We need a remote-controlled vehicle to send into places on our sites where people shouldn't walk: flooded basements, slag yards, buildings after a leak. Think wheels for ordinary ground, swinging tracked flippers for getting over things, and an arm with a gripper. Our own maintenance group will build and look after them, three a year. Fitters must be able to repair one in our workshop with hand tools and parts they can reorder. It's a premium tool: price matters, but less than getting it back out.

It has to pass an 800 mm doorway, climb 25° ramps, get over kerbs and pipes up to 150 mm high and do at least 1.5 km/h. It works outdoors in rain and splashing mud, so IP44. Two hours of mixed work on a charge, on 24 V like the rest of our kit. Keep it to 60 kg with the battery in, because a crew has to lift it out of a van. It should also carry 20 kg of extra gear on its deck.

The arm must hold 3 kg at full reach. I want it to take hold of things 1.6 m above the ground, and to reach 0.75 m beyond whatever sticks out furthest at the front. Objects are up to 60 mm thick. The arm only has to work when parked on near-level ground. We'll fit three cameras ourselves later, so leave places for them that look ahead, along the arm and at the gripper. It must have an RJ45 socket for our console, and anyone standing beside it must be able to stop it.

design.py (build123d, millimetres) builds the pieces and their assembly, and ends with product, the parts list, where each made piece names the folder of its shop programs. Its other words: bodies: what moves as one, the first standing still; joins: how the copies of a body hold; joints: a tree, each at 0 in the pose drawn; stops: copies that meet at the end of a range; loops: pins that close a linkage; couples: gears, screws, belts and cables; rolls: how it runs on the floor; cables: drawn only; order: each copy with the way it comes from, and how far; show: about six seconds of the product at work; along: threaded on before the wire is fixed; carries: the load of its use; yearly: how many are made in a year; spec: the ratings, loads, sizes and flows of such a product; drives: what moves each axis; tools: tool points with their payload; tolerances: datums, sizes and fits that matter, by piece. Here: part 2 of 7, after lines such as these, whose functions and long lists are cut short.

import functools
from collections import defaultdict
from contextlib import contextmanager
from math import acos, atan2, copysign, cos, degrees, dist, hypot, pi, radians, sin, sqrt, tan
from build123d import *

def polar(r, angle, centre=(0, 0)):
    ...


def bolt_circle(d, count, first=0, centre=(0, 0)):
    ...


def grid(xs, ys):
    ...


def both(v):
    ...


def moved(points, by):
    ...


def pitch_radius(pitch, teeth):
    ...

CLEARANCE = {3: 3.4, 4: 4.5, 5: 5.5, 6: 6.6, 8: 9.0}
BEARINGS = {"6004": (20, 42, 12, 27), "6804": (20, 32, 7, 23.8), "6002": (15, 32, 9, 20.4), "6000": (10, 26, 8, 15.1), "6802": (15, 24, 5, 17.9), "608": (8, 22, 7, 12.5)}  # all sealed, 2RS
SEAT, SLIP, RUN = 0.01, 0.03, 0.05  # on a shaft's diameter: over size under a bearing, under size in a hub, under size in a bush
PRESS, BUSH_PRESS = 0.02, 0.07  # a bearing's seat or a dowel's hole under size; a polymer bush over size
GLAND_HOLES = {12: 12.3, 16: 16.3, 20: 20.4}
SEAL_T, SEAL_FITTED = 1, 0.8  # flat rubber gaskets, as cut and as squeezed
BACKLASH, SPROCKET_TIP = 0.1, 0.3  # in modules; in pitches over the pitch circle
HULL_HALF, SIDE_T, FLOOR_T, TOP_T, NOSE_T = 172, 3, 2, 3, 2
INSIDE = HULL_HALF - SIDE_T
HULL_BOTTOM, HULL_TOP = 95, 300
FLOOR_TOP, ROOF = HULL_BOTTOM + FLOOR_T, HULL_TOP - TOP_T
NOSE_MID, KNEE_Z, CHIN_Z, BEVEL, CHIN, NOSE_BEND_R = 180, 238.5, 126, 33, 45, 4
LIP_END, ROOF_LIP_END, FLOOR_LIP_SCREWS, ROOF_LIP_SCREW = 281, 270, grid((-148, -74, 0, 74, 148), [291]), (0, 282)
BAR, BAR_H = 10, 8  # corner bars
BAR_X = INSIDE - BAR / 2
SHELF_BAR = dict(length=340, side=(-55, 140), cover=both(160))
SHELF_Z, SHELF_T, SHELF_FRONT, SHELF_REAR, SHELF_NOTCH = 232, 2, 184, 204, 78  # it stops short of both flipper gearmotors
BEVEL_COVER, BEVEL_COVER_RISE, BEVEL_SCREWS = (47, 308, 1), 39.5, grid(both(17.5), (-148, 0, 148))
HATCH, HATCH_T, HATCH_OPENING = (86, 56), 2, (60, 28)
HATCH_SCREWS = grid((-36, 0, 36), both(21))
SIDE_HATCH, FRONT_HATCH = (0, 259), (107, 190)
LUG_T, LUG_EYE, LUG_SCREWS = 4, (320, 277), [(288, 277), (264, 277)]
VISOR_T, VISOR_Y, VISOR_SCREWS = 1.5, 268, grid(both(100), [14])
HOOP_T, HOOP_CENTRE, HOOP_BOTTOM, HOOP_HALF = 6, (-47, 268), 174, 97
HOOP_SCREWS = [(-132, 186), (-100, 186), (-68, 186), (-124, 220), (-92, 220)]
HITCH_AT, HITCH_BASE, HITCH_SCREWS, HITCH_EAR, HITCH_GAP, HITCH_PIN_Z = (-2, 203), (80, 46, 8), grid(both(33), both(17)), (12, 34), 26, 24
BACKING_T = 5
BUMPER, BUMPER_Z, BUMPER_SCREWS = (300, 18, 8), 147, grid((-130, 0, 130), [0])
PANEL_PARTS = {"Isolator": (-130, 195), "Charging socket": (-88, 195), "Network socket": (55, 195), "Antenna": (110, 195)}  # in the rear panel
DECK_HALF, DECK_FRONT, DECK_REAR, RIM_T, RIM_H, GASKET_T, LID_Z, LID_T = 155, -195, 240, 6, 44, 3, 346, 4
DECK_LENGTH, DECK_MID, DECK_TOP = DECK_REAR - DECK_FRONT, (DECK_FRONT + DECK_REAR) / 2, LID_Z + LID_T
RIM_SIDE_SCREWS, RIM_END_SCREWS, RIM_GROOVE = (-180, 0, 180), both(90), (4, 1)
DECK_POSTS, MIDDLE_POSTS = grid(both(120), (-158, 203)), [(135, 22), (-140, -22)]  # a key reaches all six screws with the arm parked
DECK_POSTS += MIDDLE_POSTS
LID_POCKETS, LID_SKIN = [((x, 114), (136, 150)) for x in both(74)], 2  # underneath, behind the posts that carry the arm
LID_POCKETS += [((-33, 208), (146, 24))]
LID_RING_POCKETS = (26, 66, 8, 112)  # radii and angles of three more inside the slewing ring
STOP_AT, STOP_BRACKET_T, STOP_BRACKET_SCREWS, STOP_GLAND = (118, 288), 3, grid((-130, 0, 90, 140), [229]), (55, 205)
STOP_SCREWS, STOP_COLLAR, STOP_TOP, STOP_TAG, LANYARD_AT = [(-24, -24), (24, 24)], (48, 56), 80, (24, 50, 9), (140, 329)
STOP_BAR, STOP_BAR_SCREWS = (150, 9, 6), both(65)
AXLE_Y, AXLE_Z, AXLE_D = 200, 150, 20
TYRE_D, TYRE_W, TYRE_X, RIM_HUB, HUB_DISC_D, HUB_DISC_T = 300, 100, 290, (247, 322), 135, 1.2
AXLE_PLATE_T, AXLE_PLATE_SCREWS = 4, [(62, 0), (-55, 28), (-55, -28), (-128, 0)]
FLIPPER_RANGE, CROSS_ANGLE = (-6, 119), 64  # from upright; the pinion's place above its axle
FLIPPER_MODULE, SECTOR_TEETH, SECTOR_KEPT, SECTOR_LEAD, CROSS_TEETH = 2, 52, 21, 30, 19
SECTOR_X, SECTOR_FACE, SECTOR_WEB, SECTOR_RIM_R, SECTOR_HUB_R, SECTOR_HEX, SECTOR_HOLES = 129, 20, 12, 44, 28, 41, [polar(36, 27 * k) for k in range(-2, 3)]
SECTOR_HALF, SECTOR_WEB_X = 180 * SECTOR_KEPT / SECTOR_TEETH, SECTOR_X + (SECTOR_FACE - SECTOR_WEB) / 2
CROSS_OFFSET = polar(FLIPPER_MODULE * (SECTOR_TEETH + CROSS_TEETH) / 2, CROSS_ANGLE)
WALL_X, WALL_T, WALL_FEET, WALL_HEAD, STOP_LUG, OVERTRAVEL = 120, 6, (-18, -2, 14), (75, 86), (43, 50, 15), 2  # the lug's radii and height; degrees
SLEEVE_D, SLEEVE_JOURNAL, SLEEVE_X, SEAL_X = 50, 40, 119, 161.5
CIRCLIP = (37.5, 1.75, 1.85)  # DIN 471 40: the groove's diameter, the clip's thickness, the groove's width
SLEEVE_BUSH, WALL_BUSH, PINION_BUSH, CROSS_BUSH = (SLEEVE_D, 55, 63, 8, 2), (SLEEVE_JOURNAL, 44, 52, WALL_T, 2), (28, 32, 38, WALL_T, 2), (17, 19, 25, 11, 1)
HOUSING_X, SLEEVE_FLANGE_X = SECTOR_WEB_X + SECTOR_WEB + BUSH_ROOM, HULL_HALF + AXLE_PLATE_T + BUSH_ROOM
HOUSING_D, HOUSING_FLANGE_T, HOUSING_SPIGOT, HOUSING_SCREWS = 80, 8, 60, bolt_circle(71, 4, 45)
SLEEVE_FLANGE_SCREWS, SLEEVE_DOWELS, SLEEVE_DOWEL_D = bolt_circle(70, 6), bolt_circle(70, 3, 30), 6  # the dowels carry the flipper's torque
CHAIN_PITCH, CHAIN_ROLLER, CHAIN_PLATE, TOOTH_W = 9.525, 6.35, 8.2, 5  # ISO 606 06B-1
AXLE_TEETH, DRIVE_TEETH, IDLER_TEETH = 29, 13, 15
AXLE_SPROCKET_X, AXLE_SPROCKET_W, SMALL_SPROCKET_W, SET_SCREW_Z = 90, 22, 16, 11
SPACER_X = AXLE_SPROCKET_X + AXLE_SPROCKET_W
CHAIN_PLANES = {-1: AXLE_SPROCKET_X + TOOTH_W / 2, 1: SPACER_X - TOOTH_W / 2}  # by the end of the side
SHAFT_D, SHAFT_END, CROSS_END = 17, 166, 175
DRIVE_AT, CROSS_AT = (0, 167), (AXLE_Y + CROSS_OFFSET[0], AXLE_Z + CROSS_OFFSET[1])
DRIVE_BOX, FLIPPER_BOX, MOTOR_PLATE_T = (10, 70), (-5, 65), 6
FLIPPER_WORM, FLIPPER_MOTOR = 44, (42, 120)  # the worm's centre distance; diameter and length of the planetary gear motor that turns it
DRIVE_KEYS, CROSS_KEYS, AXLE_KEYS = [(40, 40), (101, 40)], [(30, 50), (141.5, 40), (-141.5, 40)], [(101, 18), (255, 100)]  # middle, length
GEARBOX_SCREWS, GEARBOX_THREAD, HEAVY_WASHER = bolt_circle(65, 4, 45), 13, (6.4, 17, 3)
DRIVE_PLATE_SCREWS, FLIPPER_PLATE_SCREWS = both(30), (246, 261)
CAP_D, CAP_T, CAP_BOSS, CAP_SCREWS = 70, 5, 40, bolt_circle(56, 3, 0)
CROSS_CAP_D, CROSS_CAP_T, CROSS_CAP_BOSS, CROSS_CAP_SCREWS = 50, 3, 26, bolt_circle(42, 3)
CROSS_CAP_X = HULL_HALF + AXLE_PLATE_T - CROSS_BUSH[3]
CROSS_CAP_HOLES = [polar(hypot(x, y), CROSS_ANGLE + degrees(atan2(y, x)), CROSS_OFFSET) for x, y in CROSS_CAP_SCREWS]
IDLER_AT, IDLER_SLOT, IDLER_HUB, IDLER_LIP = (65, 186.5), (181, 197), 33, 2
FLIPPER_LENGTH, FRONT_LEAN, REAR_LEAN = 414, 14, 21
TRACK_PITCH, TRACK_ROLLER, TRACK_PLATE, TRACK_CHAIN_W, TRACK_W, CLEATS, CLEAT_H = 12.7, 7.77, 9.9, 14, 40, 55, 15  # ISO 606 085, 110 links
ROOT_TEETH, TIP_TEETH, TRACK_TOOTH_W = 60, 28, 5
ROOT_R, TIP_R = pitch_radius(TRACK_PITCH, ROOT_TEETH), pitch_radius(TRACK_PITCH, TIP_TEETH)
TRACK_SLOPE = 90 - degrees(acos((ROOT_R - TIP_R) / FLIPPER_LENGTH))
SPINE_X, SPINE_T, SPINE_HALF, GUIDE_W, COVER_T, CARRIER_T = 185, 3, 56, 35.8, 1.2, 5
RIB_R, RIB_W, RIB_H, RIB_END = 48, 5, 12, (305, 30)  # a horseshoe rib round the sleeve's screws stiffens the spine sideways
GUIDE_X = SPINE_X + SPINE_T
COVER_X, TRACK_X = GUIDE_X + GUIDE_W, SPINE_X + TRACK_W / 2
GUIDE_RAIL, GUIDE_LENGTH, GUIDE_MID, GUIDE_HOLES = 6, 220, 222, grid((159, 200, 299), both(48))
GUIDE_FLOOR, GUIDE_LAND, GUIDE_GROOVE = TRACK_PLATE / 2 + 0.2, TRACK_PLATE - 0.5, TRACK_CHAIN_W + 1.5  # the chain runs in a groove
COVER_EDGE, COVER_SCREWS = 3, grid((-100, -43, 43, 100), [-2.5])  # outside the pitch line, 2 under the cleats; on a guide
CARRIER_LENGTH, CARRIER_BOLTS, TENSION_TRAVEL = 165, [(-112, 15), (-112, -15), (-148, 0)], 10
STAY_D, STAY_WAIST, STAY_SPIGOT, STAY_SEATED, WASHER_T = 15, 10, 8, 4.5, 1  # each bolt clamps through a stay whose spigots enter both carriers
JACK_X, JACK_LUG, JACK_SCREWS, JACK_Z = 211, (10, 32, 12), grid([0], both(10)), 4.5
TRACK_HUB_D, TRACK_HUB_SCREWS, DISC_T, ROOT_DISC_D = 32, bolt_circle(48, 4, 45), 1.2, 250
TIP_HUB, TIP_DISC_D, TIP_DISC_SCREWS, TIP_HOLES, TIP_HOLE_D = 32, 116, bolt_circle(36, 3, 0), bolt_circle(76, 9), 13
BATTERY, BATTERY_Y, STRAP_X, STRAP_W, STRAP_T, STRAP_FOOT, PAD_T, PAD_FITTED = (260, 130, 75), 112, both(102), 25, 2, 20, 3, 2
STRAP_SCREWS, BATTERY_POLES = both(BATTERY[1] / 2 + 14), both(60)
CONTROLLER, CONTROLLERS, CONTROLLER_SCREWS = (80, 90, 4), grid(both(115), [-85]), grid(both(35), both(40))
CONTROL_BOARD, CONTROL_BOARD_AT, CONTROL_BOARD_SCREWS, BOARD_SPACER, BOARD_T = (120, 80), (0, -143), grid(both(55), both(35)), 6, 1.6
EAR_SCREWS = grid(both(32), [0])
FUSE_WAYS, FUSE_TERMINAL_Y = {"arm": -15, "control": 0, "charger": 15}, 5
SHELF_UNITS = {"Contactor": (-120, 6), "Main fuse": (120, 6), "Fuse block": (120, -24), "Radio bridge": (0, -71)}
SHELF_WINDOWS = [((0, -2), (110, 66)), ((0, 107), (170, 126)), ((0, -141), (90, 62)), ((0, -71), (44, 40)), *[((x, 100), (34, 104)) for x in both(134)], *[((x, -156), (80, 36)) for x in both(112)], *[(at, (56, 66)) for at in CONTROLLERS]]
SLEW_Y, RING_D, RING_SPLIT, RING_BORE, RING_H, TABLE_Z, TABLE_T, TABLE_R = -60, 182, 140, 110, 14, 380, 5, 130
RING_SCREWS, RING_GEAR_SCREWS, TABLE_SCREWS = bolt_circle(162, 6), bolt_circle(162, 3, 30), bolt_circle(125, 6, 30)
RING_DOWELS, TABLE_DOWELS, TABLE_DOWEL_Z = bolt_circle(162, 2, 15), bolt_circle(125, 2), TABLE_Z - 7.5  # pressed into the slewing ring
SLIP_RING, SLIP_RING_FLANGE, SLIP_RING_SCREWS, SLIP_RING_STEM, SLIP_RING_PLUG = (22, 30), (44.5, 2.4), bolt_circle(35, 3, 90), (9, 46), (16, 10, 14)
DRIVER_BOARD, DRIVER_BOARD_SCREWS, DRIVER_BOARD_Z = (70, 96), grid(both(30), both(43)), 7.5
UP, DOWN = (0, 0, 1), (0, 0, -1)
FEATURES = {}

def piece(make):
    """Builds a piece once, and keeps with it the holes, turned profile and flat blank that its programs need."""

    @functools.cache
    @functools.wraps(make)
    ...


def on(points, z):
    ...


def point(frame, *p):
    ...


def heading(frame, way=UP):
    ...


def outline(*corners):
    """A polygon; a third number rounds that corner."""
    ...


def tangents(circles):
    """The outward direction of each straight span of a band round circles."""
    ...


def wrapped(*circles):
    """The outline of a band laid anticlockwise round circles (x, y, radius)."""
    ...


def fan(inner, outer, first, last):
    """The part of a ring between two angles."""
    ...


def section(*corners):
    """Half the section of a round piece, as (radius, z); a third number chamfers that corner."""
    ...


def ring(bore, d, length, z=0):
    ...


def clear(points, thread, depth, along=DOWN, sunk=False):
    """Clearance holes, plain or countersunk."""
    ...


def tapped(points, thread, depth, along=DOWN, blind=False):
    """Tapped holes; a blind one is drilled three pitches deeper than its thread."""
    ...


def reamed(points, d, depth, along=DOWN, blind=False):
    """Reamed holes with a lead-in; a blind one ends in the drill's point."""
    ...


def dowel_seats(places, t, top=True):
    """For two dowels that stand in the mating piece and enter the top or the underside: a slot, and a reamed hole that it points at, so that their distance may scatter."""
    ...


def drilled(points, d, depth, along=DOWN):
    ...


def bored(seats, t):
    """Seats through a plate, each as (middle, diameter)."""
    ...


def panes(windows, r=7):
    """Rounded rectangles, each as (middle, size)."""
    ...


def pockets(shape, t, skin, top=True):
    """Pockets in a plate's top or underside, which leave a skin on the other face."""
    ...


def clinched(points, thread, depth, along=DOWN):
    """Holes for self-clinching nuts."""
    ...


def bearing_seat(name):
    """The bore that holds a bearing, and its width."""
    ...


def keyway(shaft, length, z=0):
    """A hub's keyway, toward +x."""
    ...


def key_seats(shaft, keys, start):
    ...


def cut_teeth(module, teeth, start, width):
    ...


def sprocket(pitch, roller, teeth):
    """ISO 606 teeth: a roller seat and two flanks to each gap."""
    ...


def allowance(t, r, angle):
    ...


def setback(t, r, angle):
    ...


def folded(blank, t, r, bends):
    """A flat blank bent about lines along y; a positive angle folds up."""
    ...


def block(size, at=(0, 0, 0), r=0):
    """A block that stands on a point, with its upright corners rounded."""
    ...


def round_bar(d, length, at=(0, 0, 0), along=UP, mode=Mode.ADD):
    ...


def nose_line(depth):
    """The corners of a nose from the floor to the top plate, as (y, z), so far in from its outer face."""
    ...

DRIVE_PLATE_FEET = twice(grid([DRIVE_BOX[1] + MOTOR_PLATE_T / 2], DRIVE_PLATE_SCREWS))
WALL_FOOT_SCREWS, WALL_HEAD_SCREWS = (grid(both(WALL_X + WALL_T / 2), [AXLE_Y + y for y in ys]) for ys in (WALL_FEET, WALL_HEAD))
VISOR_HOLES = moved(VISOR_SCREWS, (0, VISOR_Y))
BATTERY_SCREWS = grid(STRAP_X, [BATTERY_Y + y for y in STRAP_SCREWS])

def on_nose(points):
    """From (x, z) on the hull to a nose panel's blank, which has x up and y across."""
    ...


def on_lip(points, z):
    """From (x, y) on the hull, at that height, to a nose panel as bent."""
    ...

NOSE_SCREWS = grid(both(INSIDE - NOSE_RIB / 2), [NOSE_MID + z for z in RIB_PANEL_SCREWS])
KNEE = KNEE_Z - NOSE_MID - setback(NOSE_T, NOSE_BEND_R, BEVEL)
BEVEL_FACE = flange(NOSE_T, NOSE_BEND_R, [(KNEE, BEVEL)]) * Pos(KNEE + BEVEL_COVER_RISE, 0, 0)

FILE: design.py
def nose_panel(cut_outs):
    """Face, chin and bevel, each of these with its lip; the upper lip is notched for the corner bars."""
    t, r, (foot, chin, knee, head) = NOSE_T, NOSE_BEND_R, nose_line(0)
    past = lambda angle: allowance(t, r, angle) - setback(t, r, angle)
    chin_bend = CHIN_Z - NOSE_MID + setback(t, r, CHIN)
    roof_bend = KNEE + past(BEVEL) + dist(knee, head) - setback(t, r, 90 - BEVEL)
    floor_bend = chin_bend - past(CHIN) - dist(chin, foot) + setback(t, r, 90 - CHIN)
    bottom = floor_bend - past(90 - CHIN) - foot[0] + LIP_END
    notch, top = (roof_bend + past(90 - BEVEL) + head[0] - y for y in (LIP_END, ROOF_LIP_END))
    half = [(bottom, INSIDE - 0.2), (notch, INSIDE - 0.2), (notch, INSIDE - BAR - 0.5), (top, INSIDE - BAR - 0.5)]
    with BuildSketch() as blank:
        add(outline(*half, *[(x, -y) for x, y in reversed(half)]))
        add(cut_outs, mode=Mode.SUBTRACT)
    with BuildPart() as panel:
        add(folded(blank.sketch, t, r, [(KNEE, BEVEL), (roof_bend, 90 - BEVEL), (chin_bend, CHIN), (floor_bend, 90 - CHIN)]))
        clear(on(on_nose(NOSE_SCREWS), 0), 4, t, UP)
        clinched(on_lip(FLOOR_LIP_SCREWS, FLOOR_TOP), 4, t, (1, 0, 0))
        clinched(on_lip([ROOF_LIP_SCREW], ROOF), 4, t, (-1, 0, 0))
        clinched(on_lip(VISOR_HOLES, ROOF), 3, t, (-1, 0, 0))
        clear(on_lip(WALL_HEAD_SCREWS, ROOF), 4, t, (-1, 0, 0))
    return panel.part


@piece
def make_front_panel():
    with BuildSketch() as opening:
        with Locations(*on_nose([FRONT_HATCH])):
            RectangleRounded(*HATCH_OPENING[::-1], 5)
    with BuildPart() as panel:
        add(nose_panel(opening.sketch))
        clear(on(on_nose(moved(BUMPER_SCREWS, (0, BUMPER_Z))), 0), 4, NOSE_T, UP)
        clear(on(on_nose(HOOP_SCREWS + moved(HITCH_SCREWS, HITCH_AT)), 0), 5, NOSE_T, UP)
        clinched(on(on_nose(moved(HATCH_SCREWS, FRONT_HATCH)), 0), 3, NOSE_T, UP)
        clinched([point(BEVEL_FACE, x, y, 0) for x, y in BEVEL_SCREWS], 3, NOSE_T, heading(BEVEL_FACE))
    return panel.part


@piece
def make_rear_panel():
    with BuildSketch() as openings:
        with Locations(*on_nose(PANEL_PARTS.values())):
            Circle(GLAND_HOLES[20] / 2)  # for M20 panel parts
    with BuildPart() as panel:
        add(nose_panel(openings.sketch))
    return panel.part


@piece
def make_bevel_cover():
    """A blank plate on the mounts for accessories."""
    with BuildPart() as cover:
        block(BEVEL_COVER, r=3)
        clear(on(BEVEL_SCREWS, BEVEL_COVER[2]), 3, BEVEL_COVER[2])
    return cover.part


@piece
def make_hatch():
    with BuildPart() as hatch:
        with BuildSketch():
            RectangleRounded(*HATCH, 4)
        extrude(amount=HATCH_T)
        clear(on(HATCH_SCREWS, HATCH_T), 3, HATCH_T)
    return hatch.part


@piece
def make_hatch_gasket():
    with BuildPart() as gasket:
        with BuildSketch():
            RectangleRounded(*HATCH, 4)
            RectangleRounded(*HATCH_OPENING, 5, mode=Mode.SUBTRACT)
        extrude(amount=SEAL_T)
        clear(on(HATCH_SCREWS, SEAL_T), 3, SEAL_T)
    return gasket.part


@piece
def make_lifting_lug():
    """About its eye, and alike above and below it."""
    with BuildPart() as lug:
        with BuildSketch():
            add(outline((22, -21, 12), (22, 21, 12), (-62, 21, 4), (-80, 0, 6), (-62, -21, 4)))
            Circle(11, mode=Mode.SUBTRACT)
        extrude(amount=LUG_T)
        clear(on(moved(LUG_SCREWS, (-LUG_EYE[0], -LUG_EYE[1])), LUG_T), 5, LUG_T)
    return lug.part


@piece
def make_visor():
    with BuildPart() as visor:
        extrude(outline((-152, 0, 2), (152, 0, 2), (152, 38, 10), (128, 54, 10), (-128, 54, 10), (-152, 38, 10)), VISOR_T)
        clear(on(VISOR_SCREWS, VISOR_T), 3, VISOR_T)
    return visor.part


@piece
def make_hoop():
    x, z = HOOP_CENTRE
    with BuildPart() as hoop:
        with BuildSketch():
            add(wrapped((x - HOOP_HALF + 4, HOOP_BOTTOM + 4, 4), (x + HOOP_HALF - 4, HOOP_BOTTOM + 4, 4), (x, z, 78)))
            with BuildSketch(mode=Mode.SUBTRACT) as grip:
                with BuildLine():
                    Polyline((x - 50, z), (x - 53, 242), (x + 53, 242), (x + 50, z))
                    ThreePointArc((x + 50, z), (x, z + 50), (x - 50, z))
                make_face()
                fillet(grip.vertices().group_by(Axis.Y)[0], 6)
        extrude(amount=HOOP_T)
        clear(on(HOOP_SCREWS + moved(HITCH_SCREWS, HITCH_AT), HOOP_T), 5, HOOP_T)
    return hoop.part


@piece
def make_hoop_backing():
    with BuildPart() as plate:
        with BuildSketch():
            with Locations((HOOP_CENTRE[0], HITCH_AT[1])):
                RectangleRounded(2 * HOOP_HALF + 2, 52, 5)
            add(panes([(HITCH_AT, (50, 36)), ((-100, HITCH_AT[1]), (76, 18))], 5), mode=Mode.SUBTRACT)
        extrude(amount=BACKING_T)
        tapped(on(HOOP_SCREWS + moved(HITCH_SCREWS, HITCH_AT), BACKING_T), 5, BACKING_T)
    return plate.part


@piece
def make_hitch():
    thick, high = HITCH_EAR
    with BuildPart() as hitch:
        block(HITCH_BASE, r=4)
        for x in both((HITCH_GAP + thick) / 2):
            block((thick, 30, high), (x, 0, 0), 4)
        clear(on(HITCH_SCREWS, HITCH_BASE[2]), 5, HITCH_BASE[2])
        reamed([(HITCH_GAP / 2 + thick, 0, HITCH_PIN_Z)], 10 - PRESS, HITCH_GAP + 2 * thick, (-1, 0, 0))
    return hitch.part


@piece
def make_bumper():
    with BuildPart() as bumper:
        block(BUMPER, r=6)
        clear(on(BUMPER_SCREWS, BUMPER[2]), 4, BUMPER[2], sunk=True)
    return bumper.part


def rim_rail(length, screws):
    """Along x, its lower edge at y = 0 and its outer face at z = RIM_T."""
    with BuildPart() as rail:
        Box(length, RIM_H, RIM_T, align=(Align.CENTER, Align.MIN, Align.MIN))
        with Locations((0, RIM_H / 2, RIM_T)):
            Box(length, RIM_GROOVE[0], 2 * RIM_GROOVE[1], mode=Mode.SUBTRACT)
        tapped([(x, 0, RIM_T / 2) for x in screws], 3, 9, (0, 1, 0), blind=True)
    return rail.part


@piece
def make_rim_side():
    return rim_rail(DECK_LENGTH, RIM_SIDE_SCREWS)


@piece
def make_rim_end():
    return rim_rail(2 * (DECK_HALF - RIM_T), RIM_END_SCREWS)


def post(d, length, thread, depth):
    with BuildPart() as bar:
        revolve(section((0, 0), (d / 2, 0, 0.5), (d / 2, length, 0.5), (0, length)), Axis.Z)
        tapped([(0, 0, length)], thread, depth, blind=True)
        tapped([(0, 0, 0)], thread, depth, UP, blind=True)
    return bar.part


@piece
def make_deck_post():
    return post(12, LID_Z - HULL_TOP, 6, 14)


@piece
def make_lid_gasket():
    with BuildPart() as gasket:
        with BuildSketch():
            Rectangle(2 * DECK_HALF, DECK_LENGTH)
            Rectangle(2 * (DECK_HALF - RIM_T), DECK_LENGTH - 2 * RIM_T, mode=Mode.SUBTRACT)
        extrude(amount=GASKET_T)
    return gasket.part


@piece
def make_deck_lid():
    with BuildPart() as lid:
        with BuildSketch():
            with Locations((0, DECK_MID)):
                RectangleRounded(2 * DECK_HALF, DECK_LENGTH, 2)
            with Locations((0, SLEW_Y)):
                Circle(SLIP_RING[0] / 2 + 0.2, mode=Mode.SUBTRACT)
            with Locations(STOP_GLAND):
                Circle(GLAND_HOLES[12] / 2, mode=Mode.SUBTRACT)
        extrude(amount=LID_T)
        with BuildSketch() as hollows:
            with Locations((0, SLEW_Y)):
                with PolarLocations(0, 3):
                    add(fan(*LID_RING_POCKETS))
            fillet(vertices(), 7)
            add(panes(LID_POCKETS, 9))
        pockets(hollows.sketch, LID_T, LID_SKIN, top=False)
        clear(on(DECK_POSTS, LID_T), 6, LID_T)
        dowel_seats(moved(RING_DOWELS, (0, SLEW_Y)), LID_T)
        clinched(on(moved(RING_SCREWS, (0, SLEW_Y)), LID_T), 5, LID_T)
        tapped(on(STOP_BRACKET_SCREWS + moved(SLIP_RING_SCREWS, (0, SLEW_Y)), LID_T), 4, LID_T)
    return lid.part


@piece
def make_stop_bracket():
    with BuildPart() as bracket:
        extrude(outline((-150, 220, 3), (158, 220, 3), (158, 336, 5), (78, 336, 5), (78, DECK_REAR, 6), (-150, DECK_REAR, 3)), STOP_BRACKET_T)
        clear(on(STOP_BRACKET_SCREWS + moved(STOP_SCREWS, STOP_AT) + [LANYARD_AT], STOP_BRACKET_T), 4, STOP_BRACKET_T)
    return bracket.part


@piece
def make_stop_box():
    with BuildPart() as box:
        block((68, 68, 26), r=6)
        round_bar(15, 12, (0, -34, 13), (0, -1, 0))
        tapped(on(STOP_SCREWS, 0), 4, 11, UP, blind=True)
    return box.part


@piece
def make_stop_lid():
    with BuildPart() as lid:
        block((68, 68, 22), (0, 0, 26), 6)
        fillet(lid.edges().group_by(Axis.Z)[-1], 3)
    return lid.part


@piece
def make_stop_collar():
    with BuildPart() as collar:
        round_bar(24, STOP_COLLAR[1] - STOP_COLLAR[0], (0, 0, STOP_COLLAR[0]))
    return collar.part


@piece
def make_stop_button():
    with BuildPart() as button:
        revolve(section((0, STOP_COLLAR[1]), (14, STOP_COLLAR[1]), (14, 66), (20, 68), (20, STOP_TOP, 3), (0, STOP_TOP)), Axis.Z)
    return button.part


@piece
def make_stop_tag():
    """The grip of the key that frees the button."""
    with BuildPart() as tag:
        block(STOP_TAG, (0, -8, STOP_TOP), 9)
        fillet(tag.edges().group_by(Axis.Z)[-1], 3)
    return tag.part


@piece
def make_stop_bar():
    """It stiffens the bracket's long arm."""
    with BuildPart() as bar:
        Box(*STOP_BAR, align=(Align.CENTER, Align.CENTER, Align.MIN))
        clear(on(grid(STOP_BAR_SCREWS, [0]), STOP_BAR[2]), 4, STOP_BAR[2])
    return bar.part


# ================================================================ electrics in the hull
SHELF_BAR_SCREWS = grid(both(BAR_X), SHELF_BAR["cover"])
SHELF_NUTS = {
    3: [p for at in CONTROLLERS for p in moved(CONTROLLER_SCREWS, at)] + moved(CONTROL_BOARD_SCREWS, CONTROL_BOARD_AT),
    4: BATTERY_SCREWS + [p for at in SHELF_UNITS.values() for p in moved(EAR_SCREWS, at)],
}


@piece
def make_shelf():
    with BuildPart() as shelf:
        with BuildSketch():
            half = [(INSIDE - 0.5, -SHELF_FRONT, 4), (INSIDE - 0.5, SHELF_FRONT, 4), (WALL_X, SHELF_REAR, 4), (SHELF_NOTCH, SHELF_REAR, 4), (SHELF_NOTCH, SHELF_FRONT, 4)]
            add(outline(*half, *[(-x, y, r) for x, y, r in reversed(half)]))
            for at, size in SHELF_WINDOWS:
                with Locations(at):
                    RectangleRounded(*size, 10, mode=Mode.SUBTRACT)
        extrude(amount=SHELF_T)
        clear(on(SHELF_BAR_SCREWS + DRIVE_PLATE_FEET, SHELF_T), 4, SHELF_T)
        for thread, places in SHELF_NUTS.items():
            clinched(on(places, SHELF_T), thread, SHELF_T)
    return shelf.part


@piece
def make_battery():
    with BuildPart() as battery:
        block(BATTERY, r=5)
        for x in BATTERY_POLES:
            round_bar(12, 6, (x, -45, BATTERY[2]))
    return battery.part


STRAP_HEIGHT = BATTERY[2] + PAD_FITTED


@piece
def make_battery_strap():
    t = r = STRAP_T
    bend = allowance(t, r, 90)
    top = BATTERY[1] / 2 + 0.2 - r
    leg = top + bend + STRAP_HEIGHT - 2 * r - t
    with BuildSketch() as blank:
        RectangleRounded(2 * (leg + bend + STRAP_FOOT - r), STRAP_W, 3)
    with BuildPart() as strap:
        add(folded(blank.sketch, t, r, [(top, -90), (leg, 90), (-top, -90), (-leg, 90)]))
        clear(on(grid(STRAP_SCREWS, [0]), t - STRAP_HEIGHT), 4, t)
    return strap.part


@piece
def make_battery_pad():
    with BuildPart() as pad:
        block((BATTERY[1] - 10, STRAP_W, PAD_T))
    return pad.part


@piece
def make_motor_controller():
    with BuildPart() as unit:
        block(CONTROLLER, r=3)
        block((76, 66, 22))
        block((60, 12, 12), (0, 20, 22))
        block((30, 8, 8), (0, -24, 22))
        clear(on(CONTROLLER_SCREWS, CONTROLLER[2]), 3, CONTROLLER[2])
    return unit.part


def eared_unit(size, studs):
    with BuildPart() as unit:
        block((76, 16, 3), r=6)
        block(size, r=4)
        for x, y in studs:
            round_bar(6, 6, (x, y, size[2]))
        clear(on(EAR_SCREWS, 3), 4, 3)
    return unit.part


@piece
def make_contactor():
    return eared_unit((48, 36, 42), grid(both(14), [0]))


@piece
def make_fuse_holder():
    """The fuse pulls out toward +x, through the left hatch."""
    with BuildPart() as holder:
        add(eared_unit((44, 34, 26), grid(both(15), [0])))
        block((6, 29, 9), (25, 0, 15), 1)
    return holder.part


@piece
def make_fuse_block():
    return eared_unit((50, 22, 20), grid(FUSE_WAYS.values(), both(FUSE_TERMINAL_Y)))


@piece
def make_radio_bridge():
    return eared_unit((52, 56, 24), ())


def bare_board(size, screws):
    with BuildPart() as board:
        with BuildSketch():
            Rectangle(*size)
            with Locations(*screws):
                Circle(1.6, mode=Mode.SUBTRACT)
        extrude(amount=BOARD_T)
    return board.part


@piece
def make_control_board():
    return bare_board(CONTROL_BOARD, CONTROL_BOARD_SCREWS)


@piece
def make_driver_board():
    return bare_board(DRIVER_BOARD, DRIVER_BOARD_SCREWS)


def panel_part(d, height, stem=18):
    revolve(section((0, -stem), (10, -stem, 0.5), (10, 0), (d / 2, 0), (d / 2, height, 1), (0, height)), Axis.Z)


@piece
def make_isolator():
    with BuildPart() as switch:
        panel_part(36, 8)
        block((8, 34, 22), r=3)
    return switch.part


@piece
def make_panel_socket():
    with BuildPart() as socket:
        panel_part(28, 14)
        round_bar(18, 10, (0, 0, 14), DOWN, Mode.SUBTRACT)
    return socket.part


@piece
def make_antenna():
    with BuildPart() as antenna:
        panel_part(40, 16)
    return antenna.part


# ================================================================ axles, shafts and chains
def axle_plate(hand):
    """x points to the hull's end; the lobe for the cross shaft lies toward +y or -y. Both seats are bored in one set-up."""
    lobe = (CROSS_OFFSET[0], hand * CROSS_OFFSET[1])
    with BuildPart() as plate:
        with BuildSketch():
            for end in ((60, 0, 20), (-113, 0, 32), (*lobe, CROSS_CAP_D / 2 + 2)):
                add(wrapped((0, 0, 50), end))
            add(wrapped((-72, 0, 20), (-96, 0, 22)), mode=Mode.SUBTRACT)
        extrude(amount=AXLE_PLATE_T)
        bored([((0, 0), HOUSING_SPIGOT + SLIP), (lobe, CROSS_CAP_BOSS + SLIP)], AXLE_PLATE_T)
        clear(on(HOUSING_SCREWS, AXLE_PLATE_T), 4, AXLE_PLATE_T, sunk=True)
        clear(on([(x, hand * y) for x, y in CROSS_CAP_HOLES], AXLE_PLATE_T), 4, AXLE_PLATE_T)
        clear(on(AXLE_PLATE_SCREWS, AXLE_PLATE_T), 5, AXLE_PLATE_T)
    return plate.part


@piece
def make_axle_plate():
    return axle_plate(1)


@piece
def make_mirrored_axle_plate():
    return axle_plate(-1)


def inner_wall(hand):
    """About its axle, with the hull's end toward +x or -x. It stands on the floor and reaches the nose panel's upper lip; its lug keeps the sector in mesh."""
    floor, head, (inner, outer, height) = FLOOR_TOP - AXLE_Z, ROOF - NOSE_T - AXLE_Z, STOP_LUG
    handed = lambda *corners: [(hand * c[0], *c[1:]) for c in corners]
    reach = SECTOR_HALF + OVERTRAVEL
    first, last = 90 + SECTOR_LEAD - FLIPPER_RANGE[0] + reach, 450 + SECTOR_LEAD - FLIPPER_RANGE[1] - reach
    with BuildPart() as wall:
        with BuildSketch():
            add(outline(*handed((WALL_FEET[0] - 7, floor), (WALL_FEET[-1] + 7, floor), (31, 0, 30), (55, 58, 30), (WALL_HEAD[1] + 4.5, head - 12, 10), (WALL_HEAD[1] + 4.5, head), (WALL_HEAD[0] - 5, head),
                                (13, 80, 20), (-27, 15, 30), (-51, -16, 5), (-43, -36, 20))))
            add(outline(*handed((36, 88, 4), (56, 80, 4), (80, 134, 3))), mode=Mode.SUBTRACT)
        extrude(amount=WALL_T)
        extrude(fan(inner, outer, 90 + hand * (first - 90), 90 + hand * (last - 90)), height, dir=UP)
        bored([((0, 0), WALL_BUSH[1]), (*handed(CROSS_OFFSET), PINION_BUSH[1])], WALL_T)
        tapped([(hand * x, floor, WALL_T / 2) for x in WALL_FEET], 4, 12, (0, 1, 0), blind=True)
        tapped([(hand * x, head, WALL_T / 2) for x in WALL_HEAD], 4, 9, (0, -1, 0), blind=True)
    return wall.part


@piece
def make_inner_wall():
    return inner_wall(1)


@piece
def make_mirrored_inner_wall():
    return inner_wall(-1)


@piece
def make_sleeve_housing():
    face = HULL_HALF - HOUSING_X
    end, seat, land, deep = face + AXLE_PLATE_T, SLEEVE_BUSH[1] / 2, SLEEVE_D / 2 + 0.1, SLEEVE_BUSH[3] + 1
    with BuildPart() as housing:
        revolve(section((seat, 0, 0.5), (30.5, 0, 0.5), (30.5, face - HOUSING_FLANGE_T), (HOUSING_D / 2, face - HOUSING_FLANGE_T, 0.5), (HOUSING_D / 2, face, 0.5), (HOUSING_SPIGOT / 2, face), (HOUSING_SPIGOT / 2, end, 0.5),
                        (seat, end, 0.5), (seat, end - deep), (land, end - deep, 1), (land, deep, 1), (seat, deep)), Axis.Z)
        tapped(on(HOUSING_SCREWS, face), 4, HOUSING_FLANGE_T)
    return housing.part


def hexagon(across, rotation=0):
    with BuildSketch() as sketch:
        RegularPolygon(across / 2, 6, major_radius=False, rotation=rotation)
    return sketch.sketch


SLEEVE_HEX = (SECTOR_WEB_X - SLEEVE_X + 0.5, SECTOR_WEB_X + SECTOR_WEB - SLEEVE_X)


@piece
def make_flipper_sleeve():
    """From its inner end: the wall's journal, the circlip's groove, the sector's hexagon, the housing's journal and the spine's flange."""
    r, shoulder, face, end, seal = (SLEEVE_D - RUN) / 2, SLEEVE_FLANGE_X - SLEEVE_X, SPINE_X - SLEEVE_X, GUIDE_X - SLEEVE_X, SEAL_X - SLEEVE_X
    (small, narrow), (large, wide), (low, high) = bearing_seat("6804"), bearing_seat("6004"), SLEEVE_HEX
    journal, groove, web = (SLEEVE_JOURNAL - RUN) / 2, CIRCLIP[0] / 2, SECTOR_WEB_X - SLEEVE_X
    with BuildPart() as sleeve:
        revolve(section((small / 2, 0, 0.5), (journal, 0, 1), (journal, web - CIRCLIP[2]), (groove, web - CIRCLIP[2]), (groove, web), (journal, web), (journal, low), (23.4, low, 1), (23.4, high), (r, high, 0.5),
                        (r, seal - 1.7), (23, seal - 1.7), (23, seal + 1.7), (r, seal + 1.7), (r, shoulder), (42, shoulder, 0.5), (42, face, 0.5), (r, face), (r, end, 0.5),
                        (large / 2, end, 0.5), (large / 2, end - wide), (19, end - wide), (19, high + 5), (14.5, high + 5), (14.5, narrow), (small / 2, narrow)), Axis.Z)
        with BuildSketch(Plane.XY.offset(low)) as flats:
            Circle(r)
            add(hexagon(SECTOR_HEX - RUN, SECTOR_LEAD), mode=Mode.SUBTRACT)
        extrude(flats.sketch, high - low, dir=UP, mode=Mode.SUBTRACT)
        reamed(on(SLEEVE_DOWELS, face), SLEEVE_DOWEL_D - PRESS, face - shoulder)
        tapped(on(SLEEVE_FLANGE_SCREWS, face), 6, face - shoulder)
    return sleeve.part


AXLE_START, AXLE_END = AXLE_SPROCKET_X + 0.5, RIM_HUB[1] - 0.5


@piece
def make_axle():
    slip, seat, collar = (AXLE_D - SLIP) / 2, (AXLE_D + SEAT) / 2, 11.8
    a, b, c, d, end = (x - AXLE_START for x in (SLEEVE_X, SLEEVE_X + BEARINGS["6804"][2], GUIDE_X - BEARINGS["6004"][2], GUIDE_X, AXLE_END))
    with BuildPart() as axle:
        revolve(section((0, 0), (slip, 0, 1), (slip, a - 1), (seat, a), (seat, b), (collar, b), (collar, c), (seat, c), (seat, d), (slip, d + 1), (slip, end, 1), (0, end)), Axis.Z)
        key_seats(AXLE_D, AXLE_KEYS, AXLE_START)
        tapped([(0, 0, end)], 8, 22, blind=True)
        tapped([(0, 0, 0)], 8, 18, UP, blind=True)
    return axle.part


def spacer(bore, d, length):
    with BuildPart() as tube:
        revolve(section((bore / 2, 0, 0.3), (d / 2, 0, 0.3), (d / 2, length, 0.3), (bore / 2, length, 0.3)), Axis.Z)
    return tube.part


@piece
def make_axle_spacer():
    return spacer(AXLE_D + 0.2, 23.8, SLEEVE_X - SPACER_X)


def hub_sprocket(teeth, bore, hub, width, set_screw):
    with BuildPart() as wheel:
        extrude(sprocket(CHAIN_PITCH, CHAIN_ROLLER, teeth), TOOTH_W, dir=UP)
        round_bar(hub, width)
        round_bar(bore, width, mode=Mode.SUBTRACT)
        keyway(bore, width)
        if set_screw:
            tapped([(0, hub / 2, SET_SCREW_Z)], 4, hub / 2, (0, -1, 0))
    return wheel.part


@piece
def make_axle_sprocket():
    return hub_sprocket(AXLE_TEETH, AXLE_D, 36, AXLE_SPROCKET_W, False)


@piece
def make_drive_sprocket():
    return hub_sprocket(DRIVE_TEETH, SHAFT_D, 28, SMALL_SPROCKET_W, True)


JOURNAL_X, DRIVE_SHAFT_START = SHAFT_END - BEARINGS["6002"][2], DRIVE_BOX[0] + 2


def sector_blank():
    """The outlines of the sector's rim and of its web with the hub, before the teeth are cut."""
    tip = FLIPPER_MODULE * (SECTOR_TEETH / 2 + 1)
    with BuildSketch() as web:
        add(fan(SECTOR_HUB_R - 1, tip, -SECTOR_HALF, SECTOR_HALF))
        Circle(SECTOR_HUB_R)
        fillet(vertices().sort_by_distance((0, 0, 0))[:2], 7)
    return fan(SECTOR_RIM_R, tip, -SECTOR_HALF, SECTOR_HALF), web.face()

@piece
def make_flipper_sector():
    rim, web = sector_blank()
    step = SECTOR_WEB_X - SECTOR_X
    with BuildPart() as sector:
        extrude(rim, SECTOR_FACE, dir=UP)
        extrude(Pos(0, 0, step) * web, SECTOR_WEB, dir=UP)
        extrude(hexagon(SECTOR_HEX), SECTOR_FACE, dir=UP, mode=Mode.SUBTRACT)
        cut_teeth(FLIPPER_MODULE, SECTOR_TEETH, 0, SECTOR_FACE)
        drilled(on(SECTOR_HOLES, step + SECTOR_WEB), 13, SECTOR_WEB)
    return sector.part


PINION_X, PINION_FACE_X, PINION_END = SLEEVE_X + 0.1, WALL_X + WALL_T + PINION_BUSH[4] + 0.1, CROSS_CAP_X - CROSS_BUSH[4] - 0.1
PINION_SET_SCREW = PINION_END - PINION_X - 7


@piece
def make_flipper_pinion():
    """Its inner hub is the journal that runs in the wall."""
    hub = PINION_BUSH[0] - RUN
    with BuildPart() as wheel:
        add(pinion(FLIPPER_MODULE, CROSS_TEETH, SHAFT_D, hub, PINION_FACE_X - PINION_X, SECTOR_FACE + 2, PINION_END - PINION_X))
        tapped([(-hub / 2, 0, PINION_SET_SCREW)], 4, hub / 2, (1, 0, 0))
    return wheel.part


def along_loop(wheels, count):
    """Evenly spaced places on a loop laid anticlockwise round wheels (x, y, radius): point, outward angle."""
    stretches, normals = [], tangents(wheels)
    for a, b, before, normal in zip(wheels, wheels[1:] + wheels[:1], normals[-1:] + normals, normals):
        stretches.append((radians((normal - before) % 360) * a[2], a, before, True))
        stretches.append((dist(polar(a[2], normal, a), polar(b[2], normal, b)), a, normal, False))
    for k in range(count):
        s = k * sum(length for length, *_ in stretches) / count
        for length, wheel, angle, curved in stretches:
            if s < length:
                angle += degrees(s / wheel[2]) if curved else 0
                yield polar(0 if curved else s, angle + 90, polar(wheel[2], angle, wheel)), angle
                break
            s -= length


def roller_chain(wheels, links, roller, plate, outer):
    # 5.72 (06B) and 6.25 (085) between the link plates; they are drawn as bands close to the teeth, with rollers only between the wheels
    inner = TOOTH_W + 0.4
    with BuildPart() as chain:
        for low, high in ((-outer / 2, -inner / 2), (inner / 2, outer / 2)):
            with BuildSketch(Plane.XY.offset(low)):
                add(wrapped(*[(x, y, r + plate / 2) for x, y, r in wheels]))
                add(wrapped(*[(x, y, r - plate / 2) for x, y, r in wheels]), mode=Mode.SUBTRACT)
            extrude(amount=high - low)
        with Locations(*[p for p, _ in along_loop(wheels, links) if all(dist(p, (x, y)) > r + 1.3 * roller for x, y, r in wheels)]):
            Cylinder(roller / 2, inner + 1)
    return chain.part


@piece
def make_drive_chain():
    """From its axle at the origin toward the hull's middle along +x."""
    from_axle = lambda y, z: (AXLE_Y - y, z - AXLE_Z)
    wheels = [(*from_axle(*DRIVE_AT), pitch_radius(CHAIN_PITCH, DRIVE_TEETH)), (*from_axle(*IDLER_AT), pitch_radius(CHAIN_PITCH, IDLER_TEETH)), (0, 0, pitch_radius(CHAIN_PITCH, AXLE_TEETH))]
    return roller_chain(wheels, 64, CHAIN_ROLLER, CHAIN_PLATE, 11)


IDLER_POST_X = DRIVE_BOX[1] + MOTOR_PLATE_T


def idler_post(end):
    """From the drive plate to the plane of one chain; the short one is tapped through."""
    bore, _, width, shoulder = BEARINGS["6000"]
    r, step = (bore + SEAT) / 2, CHAIN_PLANES[end] - width / 2 - IDLER_POST_X
    length = step + width - 0.2
    with BuildPart() as bar:
        revolve(section((0, 0), (11, 0, 0.3), (11, 5), (shoulder / 2 - 0.3, 9), (shoulder / 2 - 0.3, step), (r, step), (r, length, 0.5), (0, length)), Axis.Z)
        if end > 0:
            tapped([(0, 0, length)], 6, 10, blind=True)
        tapped([(0, 0, 0)], 6, 13 if end > 0 else length + 2, UP, blind=True)
    return bar.part


@piece
def make_long_idler_post():
    return idler_post(1)


@piece
def make_short_idler_post():
    return idler_post(-1)


@piece
def make_chain_idler():
    (d, width), tip, half, hub = bearing_seat("6000"), pitch_radius(CHAIN_PITCH, IDLER_TEETH) + SPROCKET_TIP * CHAIN_PITCH, TOOTH_W / 2, IDLER_HUB / 2
    top, bottom = width / 2, -width / 2 - IDLER_LIP
    with BuildPart() as wheel:
        revolve(section((11.5, bottom), (hub, bottom, 0.5), (hub, -half), (tip, -half, 1), (tip, half, 1), (hub, half), (hub, top, 0.5), (d / 2, top, 0.5), (d / 2, -top), (11.5, -top)), Axis.Z)
        with BuildSketch() as gaps:
            Circle(tip + 1)
            add(sprocket(CHAIN_PITCH, CHAIN_ROLLER, IDLER_TEETH), mode=Mode.SUBTRACT)
        extrude(gaps.sketch, half, both=True, mode=Mode.SUBTRACT)
    return wheel.part


@piece
def make_drive_shaft():
    r, journal, shoulder, end = (SHAFT_D - SLIP) / 2, (BEARINGS["6002"][0] + SEAT) / 2, JOURNAL_X - DRIVE_SHAFT_START, SHAFT_END - DRIVE_SHAFT_START
    with BuildPart() as shaft:
        revolve(section((0, 0), (r, 0, 1), (r, shoulder), (journal, shoulder), (journal, end, 0.8), (0, end)), Axis.Z)
        key_seats(SHAFT_D, DRIVE_KEYS, DRIVE_SHAFT_START)
    return shaft.part


@piece
def make_cross_shaft():
    """Its keys lie in one line, so that it slides in from the side through both pinions and the gearmotor. The slip clutch keeps its shear stress under 105 MPa."""
    r = (SHAFT_D - SLIP) / 2
    with BuildPart() as shaft:
        revolve(section((0, -CROSS_END), (r, -CROSS_END, 1), (r, CROSS_END, 1), (0, CROSS_END)), Axis.Z)
        key_seats(SHAFT_D, CROSS_KEYS, 0)
    return shaft.part


@piece
def make_cross_cap():
    seat, deep = CROSS_BUSH[1] / 2, CROSS_BUSH[3]
    top = deep + CROSS_CAP_T
    with BuildPart() as cap:
        revolve(section((0, deep + 0.5), (seat, deep + 0.5), (seat, 0, 0.5), (CROSS_CAP_BOSS / 2, 0, 0.5), (CROSS_CAP_BOSS / 2, deep), (CROSS_CAP_D / 2, deep), (CROSS_CAP_D / 2, top, 0.5), (0, top)), Axis.Z)
        clear(on(CROSS_CAP_SCREWS, top), 4, CROSS_CAP_T)
    return cap.part


@piece
def make_bearing_cap():
    seat, floor, flange_z = bearing_seat("6002")[0] / 2, SHAFT_END - JOURNAL_X, HULL_HALF - JOURNAL_X
    top = flange_z + CAP_T
    with BuildPart() as cap:
        revolve(section((0, floor + 4), (13.5, floor + 4), (13.5, floor), (seat, floor), (seat, 0, 0.5), (CAP_BOSS / 2, 0, 0.5), (CAP_BOSS / 2, flange_z), (CAP_D / 2, flange_z), (CAP_D / 2, top, 0.8),
                        (21, top), (20, top + 1), (0, top + 1)), Axis.Z)
        clear(on(CAP_SCREWS, top), 4, CAP_T)
    return cap.part


def worm_gearmotor(width, half, worm, motor, length, face, brake=0):
    """Output along z; the motor lies below it and points to -x, with the brake on its tail."""
    with BuildPart() as case:
        block((2 * half, half + worm + 28, width), (0, (half - worm - 28) / 2, 0), 14)
        round_bar(motor, length, (-half, -worm, width / 2), (-1, 0, 0))
        if brake:
            round_bar(motor - 16, brake, (-half - length, -worm, width / 2), (-1, 0, 0))
        round_bar(28.2, width, mode=Mode.SUBTRACT)
        round_bar(36.2, 12.1, (0, 0, width / 2 - 6.05), mode=Mode.SUBTRACT)
        tapped(on(GEARBOX_SCREWS, face), 6, GEARBOX_THREAD, DOWN if face else UP, blind=True)
    return case.part


DRIVE_WIDTH, FLIPPER_WIDTH = DRIVE_BOX[1] - DRIVE_BOX[0], FLIPPER_BOX[1] - FLIPPER_BOX[0]


@piece
def make_drive_gearmotor():
    return worm_gearmotor(DRIVE_WIDTH, 40, 30, 72, 130, DRIVE_WIDTH, 30)


@piece
def make_flipper_gearmotor():
    return worm_gearmotor(FLIPPER_WIDTH, 45, FLIPPER_WORM, *FLIPPER_MOTOR, 0)


@piece
def make_hollow_output(width):
    with BuildPart() as output:
        revolve(ring(SHAFT_D, 28.1, width), Axis.Z)
        revolve(ring(SHAFT_D, 36, 12, width / 2 - 6), Axis.Z)
        keyway(SHAFT_D, width)
    return output.part


def motor_plate(shape, centre, top, feet):
    with BuildPart() as plate:
        with BuildSketch():
            add(shape)
            with Locations(centre):
                Circle(19, mode=Mode.SUBTRACT)
        extrude(amount=MOTOR_PLATE_T)
        clear(on(moved(GEARBOX_SCREWS, centre), MOTOR_PLATE_T), 6, MOTOR_PLATE_T)
        tapped([(y, FLOOR_TOP, MOTOR_PLATE_T / 2) for y in feet], 4, 12, (0, 1, 0), blind=True)
        tapped([(y, top, MOTOR_PLATE_T / 2) for y in feet], 4, 12, (0, -1, 0), blind=True)
    return plate.part


@piece
def make_drive_plate():
    (y, _), (low, high) = IDLER_AT, IDLER_SLOT
    half = [(38, FLOOR_TOP), (38, low - 20, 10), (y + 11, low - 10, 6), (y + 11, high + 11, 6), (38, high + 11, 6), (38, SHELF_Z)]
    with BuildSketch() as shape:
        add(outline(*half, *[(-c[0], *c[1:]) for c in reversed(half)]))
        add(panes([((0, SHELF_Z - 22), (44, 26)), ((0, FLOOR_TOP + 23), (40, 28))]), mode=Mode.SUBTRACT)
        with Locations(*grid(both(y), [(low + high) / 2])):
            SlotCenterToCenter(high - low, CLEARANCE[6], rotation=90, mode=Mode.SUBTRACT)
    return motor_plate(shape.sketch, DRIVE_AT, SHELF_Z, DRIVE_PLATE_SCREWS)


@piece
def make_flipper_plate():
    """The gearmotor rides on the cross shaft; this plate takes its torque to floor and top plate."""
    (y, z), (first, last) = CROSS_AT, FLIPPER_PLATE_SCREWS
    with BuildSketch() as shape:
        add(outline((first - 7, FLOOR_TOP), (last + 7, FLOOR_TOP), (last + 7, ROOF), (first - 7, ROOF), (y - 33, z + 30, 10), (y - 33, z - 30, 10)))
        for way, tip in ((-1, FLOOR_TOP + 22), (1, ROOF - 20)):
            add(outline((y - 14, z + way * 34, 5), (last - 3, z + way * 34, 5), (last - 3, tip, 5), (first - 3, tip, 5)), mode=Mode.SUBTRACT)
    return motor_plate(shape.sketch, CROSS_AT, ROOF, FLIPPER_PLATE_SCREWS)


# ================================================================ wheels and flippers
@piece
def make_tyre():
    r, w = TYRE_D / 2, TYRE_W / 2
    with BuildPart() as tyre:
        with BuildSketch(Plane.XZ):
            with BuildLine():
                for s in both(1):
                    Polyline((52, 0), (52, s * 28), (62, s * 28), (68, s * 33))
                    ThreePointArc((68, s * 33), (108, s * w), (r - 12, s * 44))
                    ThreePointArc((r - 12, s * 44), (r - 6, s * 39), (r - 3, s * 32))
                ThreePointArc((r - 3, -32), (r, 0), (r - 3, 32))
            make_face()
            with Locations(*grid([r], (-24, -8, 8, 24))):
                Rectangle(9, 3, mode=Mode.SUBTRACT)
        revolve(axis=Axis.Z)
        notches = [Solid.extrude(Plane.XZ.offset(-2.5) * outline((r + 1, s * 28), (r - 6, s * 28), (r - 12, s * 39), (r - 26, s * (w - 2)), (r - 26, s * (w + 2)), (r + 1, s * (w + 2))), (0, -5, 0)) for s in both(1)]
        with PolarLocations(0, 48):
            add(notches, mode=Mode.SUBTRACT)
    return tyre.part


@piece
def make_wheel_rim():
    inner, outer = (x - TYRE_X for x in RIM_HUB)
    with BuildPart() as rim:
        revolve(section((AXLE_D / 2, inner), (16, inner), (16, -3), (48, -3), (48, -31), (60, -31), (60, -28), (52, -28), (52, 28), (60, 28), (60, 31), (48, 31), (48, 3), (16, 3), (16, outer), (AXLE_D / 2, outer)), Axis.Z)
        keyway(AXLE_D, outer - inner, inner)
    return rim.part


@piece
def make_hub_disc():
    with BuildPart() as disc:
        round_bar(HUB_DISC_D, HUB_DISC_T)
        clear([(0, 0, HUB_DISC_T)], 8, HUB_DISC_T)
    return disc.part


def on_run(along, below, side=1):
    """A point measured along the track's straight run from the root wheel, and in from its pitch line."""
    x, y = polar(along, -TRACK_SLOPE, polar(ROOT_R - below, 90 - TRACK_SLOPE))
    return (x, side * y)


GUIDE = Pos(*on_run(GUIDE_MID, GUIDE_FLOOR), 0) * Rot(0, 0, -TRACK_SLOPE)
GUIDE_BOSSES = [point(GUIDE.inverse(), x, y, 0)[:2] for x, y in GUIDE_HOLES if y > 0]
COVER_HOLES = [on_run(GUIDE_MID + x, GUIDE_FLOOR - y, side) for side in both(1) for x, y in COVER_SCREWS]
CARRIER_HOLES = moved(CARRIER_BOLTS, (FLIPPER_LENGTH, 0))


def tension_slots(play):
    with Locations(*CARRIER_HOLES):
        SlotOverall(STAY_SPIGOT + play + TENSION_TRAVEL, STAY_SPIGOT + play, mode=Mode.SUBTRACT)


@piece
def make_flipper_spine():
    (first, _), (last, _), (end, tip) = GUIDE_HOLES[0], GUIDE_HOLES[-1], RIB_END
    half = [(first - 10, SPINE_HALF, 10), (last + 8, SPINE_HALF, 8), (last + 22, tip, 6)]
    with BuildPart() as spine:
        with BuildSketch():
            add(wrapped((0, 0, RIB_R), (end - 14, 0, tip)))
            add(outline((first - 44, RIB_R - 8), *half, *[(x, -y, r) for x, y, r in reversed(half)], (first - 44, 8 - RIB_R)))
            Circle(SLEEVE_D / 2 + 0.05, mode=Mode.SUBTRACT)
            for window in ([(52, -28, 6), (122, 20, 6), (52, 32, 6)], [(76, -30, 6), (186, -22, 6), (146, 20, 6)]):
                add(outline(*window), mode=Mode.SUBTRACT)
            tension_slots(0.05)
        extrude(amount=SPINE_T)
        with BuildSketch(Plane.XY.offset(SPINE_T)):
            add(wrapped((0, 0, RIB_R), (end - 14, 0, tip)))
            add(wrapped((0, 0, RIB_R - RIB_W), (end - 14, 0, tip - RIB_W)), mode=Mode.SUBTRACT)
            add(panes([((end + 15, 0), (50, 2 * RIB_R))]), mode=Mode.SUBTRACT)
        extrude(amount=RIB_H)
        clear(on(SLEEVE_FLANGE_SCREWS, SPINE_T), 6, SPINE_T)
        reamed(on(SLEEVE_DOWELS, 0), SLEEVE_DOWEL_D, SPINE_T, UP)
        tapped(on(GUIDE_HOLES, SPINE_T), 4, SPINE_T)
    return spine.part


def track_guide(cover_on_top):
    """Along x; the chain runs on y = 0, between two lands that reach to just under the cleats."""
    end, groove = GUIDE_LENGTH / 2, TRACK_X - GUIDE_X if cover_on_top else COVER_X - TRACK_X
    bosses = [c for x, y in GUIDE_BOSSES for c in ((x - 5, -GUIDE_RAIL, 7), (x - 5, y - 5, 4), (x + 5, y - 5, 4), (x + 5, -GUIDE_RAIL, 7))]
    with BuildPart() as guide:
        extrude(outline((14 - end, GUIDE_LAND), (-end, 2), (-end, -GUIDE_RAIL), *bosses, (end, -GUIDE_RAIL), (end, 2), (end - 14, GUIDE_LAND)), GUIDE_W)
        with Locations((0, 0, groove)):
            Box(GUIDE_LENGTH, GUIDE_LAND, GUIDE_GROOVE, align=(Align.CENTER, Align.MIN, Align.CENTER), mode=Mode.SUBTRACT)
        clear(on(GUIDE_BOSSES, GUIDE_W), 4, GUIDE_W)
        tapped(on(COVER_SCREWS, GUIDE_W * cover_on_top), 4, 8, DOWN if cover_on_top else UP, blind=True)
    FEATURES["groove"] = groove
    return guide.part


@piece
def make_track_guide():
    return track_guide(True)


@piece
def make_mirrored_track_guide():
    return track_guide(False)


@piece
def make_flipper_cover():
    with BuildPart() as cover:
        with BuildSketch():
            add(outline(on_run(20, -COVER_EDGE, -1), on_run(365, -COVER_EDGE, -1), on_run(365, -COVER_EDGE), on_run(20, -COVER_EDGE)))
            Circle(ROOT_DISC_D / 2 + 5, mode=Mode.SUBTRACT)
            with Locations((FLIPPER_LENGTH - 4, 0)):
                Circle(TIP_DISC_D / 2 + 8, mode=Mode.SUBTRACT)
            fillet(vertices(), 2)
            tension_slots(0.3)
        extrude(amount=COVER_T)
        clear(on(GUIDE_HOLES + COVER_HOLES + moved(JACK_SCREWS, (JACK_X, 0)), COVER_T), 4, COVER_T)
    return cover.part


@piece
def make_carrier():
    with BuildPart() as carrier:
        with BuildSketch():
            add(wrapped((0, 0, 15), (-142, 22, 5), (5 - CARRIER_LENGTH, 6, 5), (5 - CARRIER_LENGTH, -6, 5), (-142, -22, 5)))
            for x, d in ((-33, 22), (-66, 28), (-98, 6)):
                with Locations((x, 0)):
                    Circle(d / 2, mode=Mode.SUBTRACT)
        extrude(amount=CARRIER_T)
        clear([(0, 0, CARRIER_T)], 6, CARRIER_T)
        reamed(on(CARRIER_BOLTS, 0), STAY_SPIGOT, CARRIER_T, UP)
        drilled(on(grid([-138], both(16)), CARRIER_T), 4, CARRIER_T)
    return carrier.part


@piece
def make_carrier_stay():
    """Between spine and cover; its spigots pass their slots and tie both carriers into one frame, which the jack screw moves as a whole."""
    bore, r, spigot = CLEARANCE[5] / 2, STAY_D / 2, (STAY_SPIGOT - SLIP) / 2
    low, high = -SPINE_T - STAY_SEATED, GUIDE_W + COVER_T + STAY_SEATED
    with BuildPart() as stay:
        revolve(section((bore, low), (spigot, low, 0.4), (spigot, 0), (r, 0), (r, 4), (STAY_WAIST / 2, 4), (STAY_WAIST / 2, GUIDE_W - 4), (r, GUIDE_W - 4), (r, GUIDE_W), (spigot, GUIDE_W), (spigot, high, 0.4), (bore, high)), Axis.Z)
    return stay.part


@piece
def make_jack_lug():
    with BuildPart() as lug:
        block(JACK_LUG)
        tapped(on(JACK_SCREWS, JACK_LUG[2]), 4, JACK_LUG[2])
        tapped([(-JACK_LUG[0] / 2, 0, JACK_Z)], 4, JACK_LUG[0], (1, 0, 0))
    return lug.part


@piece
def make_track_hub():
    r, bore, seat, disc, end = (TRACK_HUB_D - 0.1) / 2, AXLE_D / 2, TRACK_X + TRACK_TOOTH_W / 2 - GUIDE_X, COVER_X - GUIDE_X, RIM_HUB[0] - GUIDE_X
    with BuildPart() as hub:
        revolve(section((bore, 0, 0.5), (13.4, 0), (13.4, 1.5), (r, 1.5, 0.5), (r, seat), (30, seat, 0.5), (30, disc, 0.5), (r, disc), (r, end, 0.5), (bore, end, 0.5)), Axis.Z)
        keyway(AXLE_D, end)
        tapped(on(TRACK_HUB_SCREWS, disc), 5, disc - seat)
        drilled(on(bolt_circle(46, 4), disc), 10, disc - seat)
    return hub.part


def spoke_windows(reach, spokes, width):
    with BuildSketch() as windows:
        Circle(reach)
        Circle(31, mode=Mode.SUBTRACT)
        with PolarLocations(reach / 2, spokes):
            Rectangle(reach + 2, width, mode=Mode.SUBTRACT)
        fillet(vertices(), 5)
    return windows.sketch


@piece
def make_track_sprocket():
    with BuildPart() as wheel:
        with BuildSketch():
            add(sprocket(TRACK_PITCH, TRACK_ROLLER, ROOT_TEETH))
            Circle(TRACK_HUB_D / 2, mode=Mode.SUBTRACT)
            add(spoke_windows(110, 6, 9), mode=Mode.SUBTRACT)
        extrude(amount=TRACK_TOOTH_W)
        clear(on(TRACK_HUB_SCREWS, 0), 5, TRACK_TOOTH_W, UP, sunk=True)
    return wheel.part


@piece
def make_root_disc():
    with BuildPart() as disc:
        with BuildSketch():
            Circle(ROOT_DISC_D / 2)
            Circle(TRACK_HUB_D / 2 + 0.1, mode=Mode.SUBTRACT)
            add(spoke_windows(102, 4, 30), mode=Mode.SUBTRACT)
        extrude(amount=DISC_T)
        clear(on(TRACK_HUB_SCREWS, DISC_T), 5, DISC_T)
    return disc.part


@piece
def make_tip_wheel():
    """A sprocket, whose teeth stand through the chain and hold it sideways."""
    (d, width), end, tip, half = bearing_seat("6000"), TIP_HUB / 2, TIP_R + SPROCKET_TIP * TRACK_PITCH, TRACK_TOOTH_W / 2
    with BuildPart() as wheel:
        revolve(section((d / 2, -end, 0.5), (23, -end, 0.5), (23, -half), (tip, -half, 1), (tip, half, 1), (23, half), (23, end, 0.5), (d / 2, end, 0.5),
                        (d / 2, end - width), (11, end - width), (11, width - end), (d / 2, width - end)), Axis.Z)
        with BuildSketch() as gaps:
            Circle(tip + 1)
            add(sprocket(TRACK_PITCH, TRACK_ROLLER, TIP_TEETH), mode=Mode.SUBTRACT)
        extrude(gaps.sketch, half, both=True, mode=Mode.SUBTRACT)
        drilled(on(TIP_HOLES, half), TIP_HOLE_D, TRACK_TOOTH_W)
        tapped(on(TIP_DISC_SCREWS, end), 3, TIP_HUB)
    return wheel.part


@piece
def make_tip_disc():
    with BuildPart() as disc:
        with BuildSketch():
            Circle(TIP_DISC_D / 2)
            Circle(11, mode=Mode.SUBTRACT)
            with Locations(*TIP_HOLES):
                Circle(TIP_HOLE_D / 2, mode=Mode.SUBTRACT)
        extrude(amount=DISC_T)
        clear(on(TIP_DISC_SCREWS + bolt_circle(100, 3, 20), DISC_T), 3, DISC_T)
    return disc.part


@piece
def make_tip_axle():
    r, end, shoulder = (BEARINGS["6000"][0] + SEAT) / 2, TRACK_W / 2, TIP_HUB / 2 - BEARINGS["6000"][2]
    with BuildPart() as axle:
        revolve(section((0, -end), (r, -end, 0.5), (r, -shoulder), (6.8, -shoulder), (6.8, shoulder), (r, shoulder), (r, end, 0.5), (0, end)), Axis.Z)
        tapped([(0, 0, end)], 6, 12, blind=True)
        tapped([(0, 0, -end)], 6, 12, UP, blind=True)
    return axle.part


TRACK_WHEELS = [(FLIPPER_LENGTH, 0, TIP_R), (0, 0, ROOT_R)]


@piece
def make_track_chain():
    return roller_chain(TRACK_WHEELS, 2 * CLEATS, TRACK_ROLLER, TRACK_PLATE, TRACK_CHAIN_W)


@piece
def make_track_cleats():
    foot = TRACK_PLATE / 2
    with BuildPart() as cleat:
        extrude(outline((foot, -11), (foot + 6, -11), (foot + CLEAT_H, -8.5), (foot + CLEAT_H, 8.5), (foot + 6, 11), (foot, 11)), TRACK_W / 2, both=True)
        with Locations((foot, 0, 0)):
            Box(15, 13, TRACK_W - 6, mode=Mode.SUBTRACT)
        for z in both(12):
            round_bar(7, 6, (foot + CLEAT_H, 0, z), (-1, 0, 0), Mode.SUBTRACT)
    with BuildPart() as cleats:
        with Locations(*[Location(p, angle) for p, angle in along_loop(TRACK_WHEELS, CLEATS)]):
            add(cleat.part)
    return cleats.part
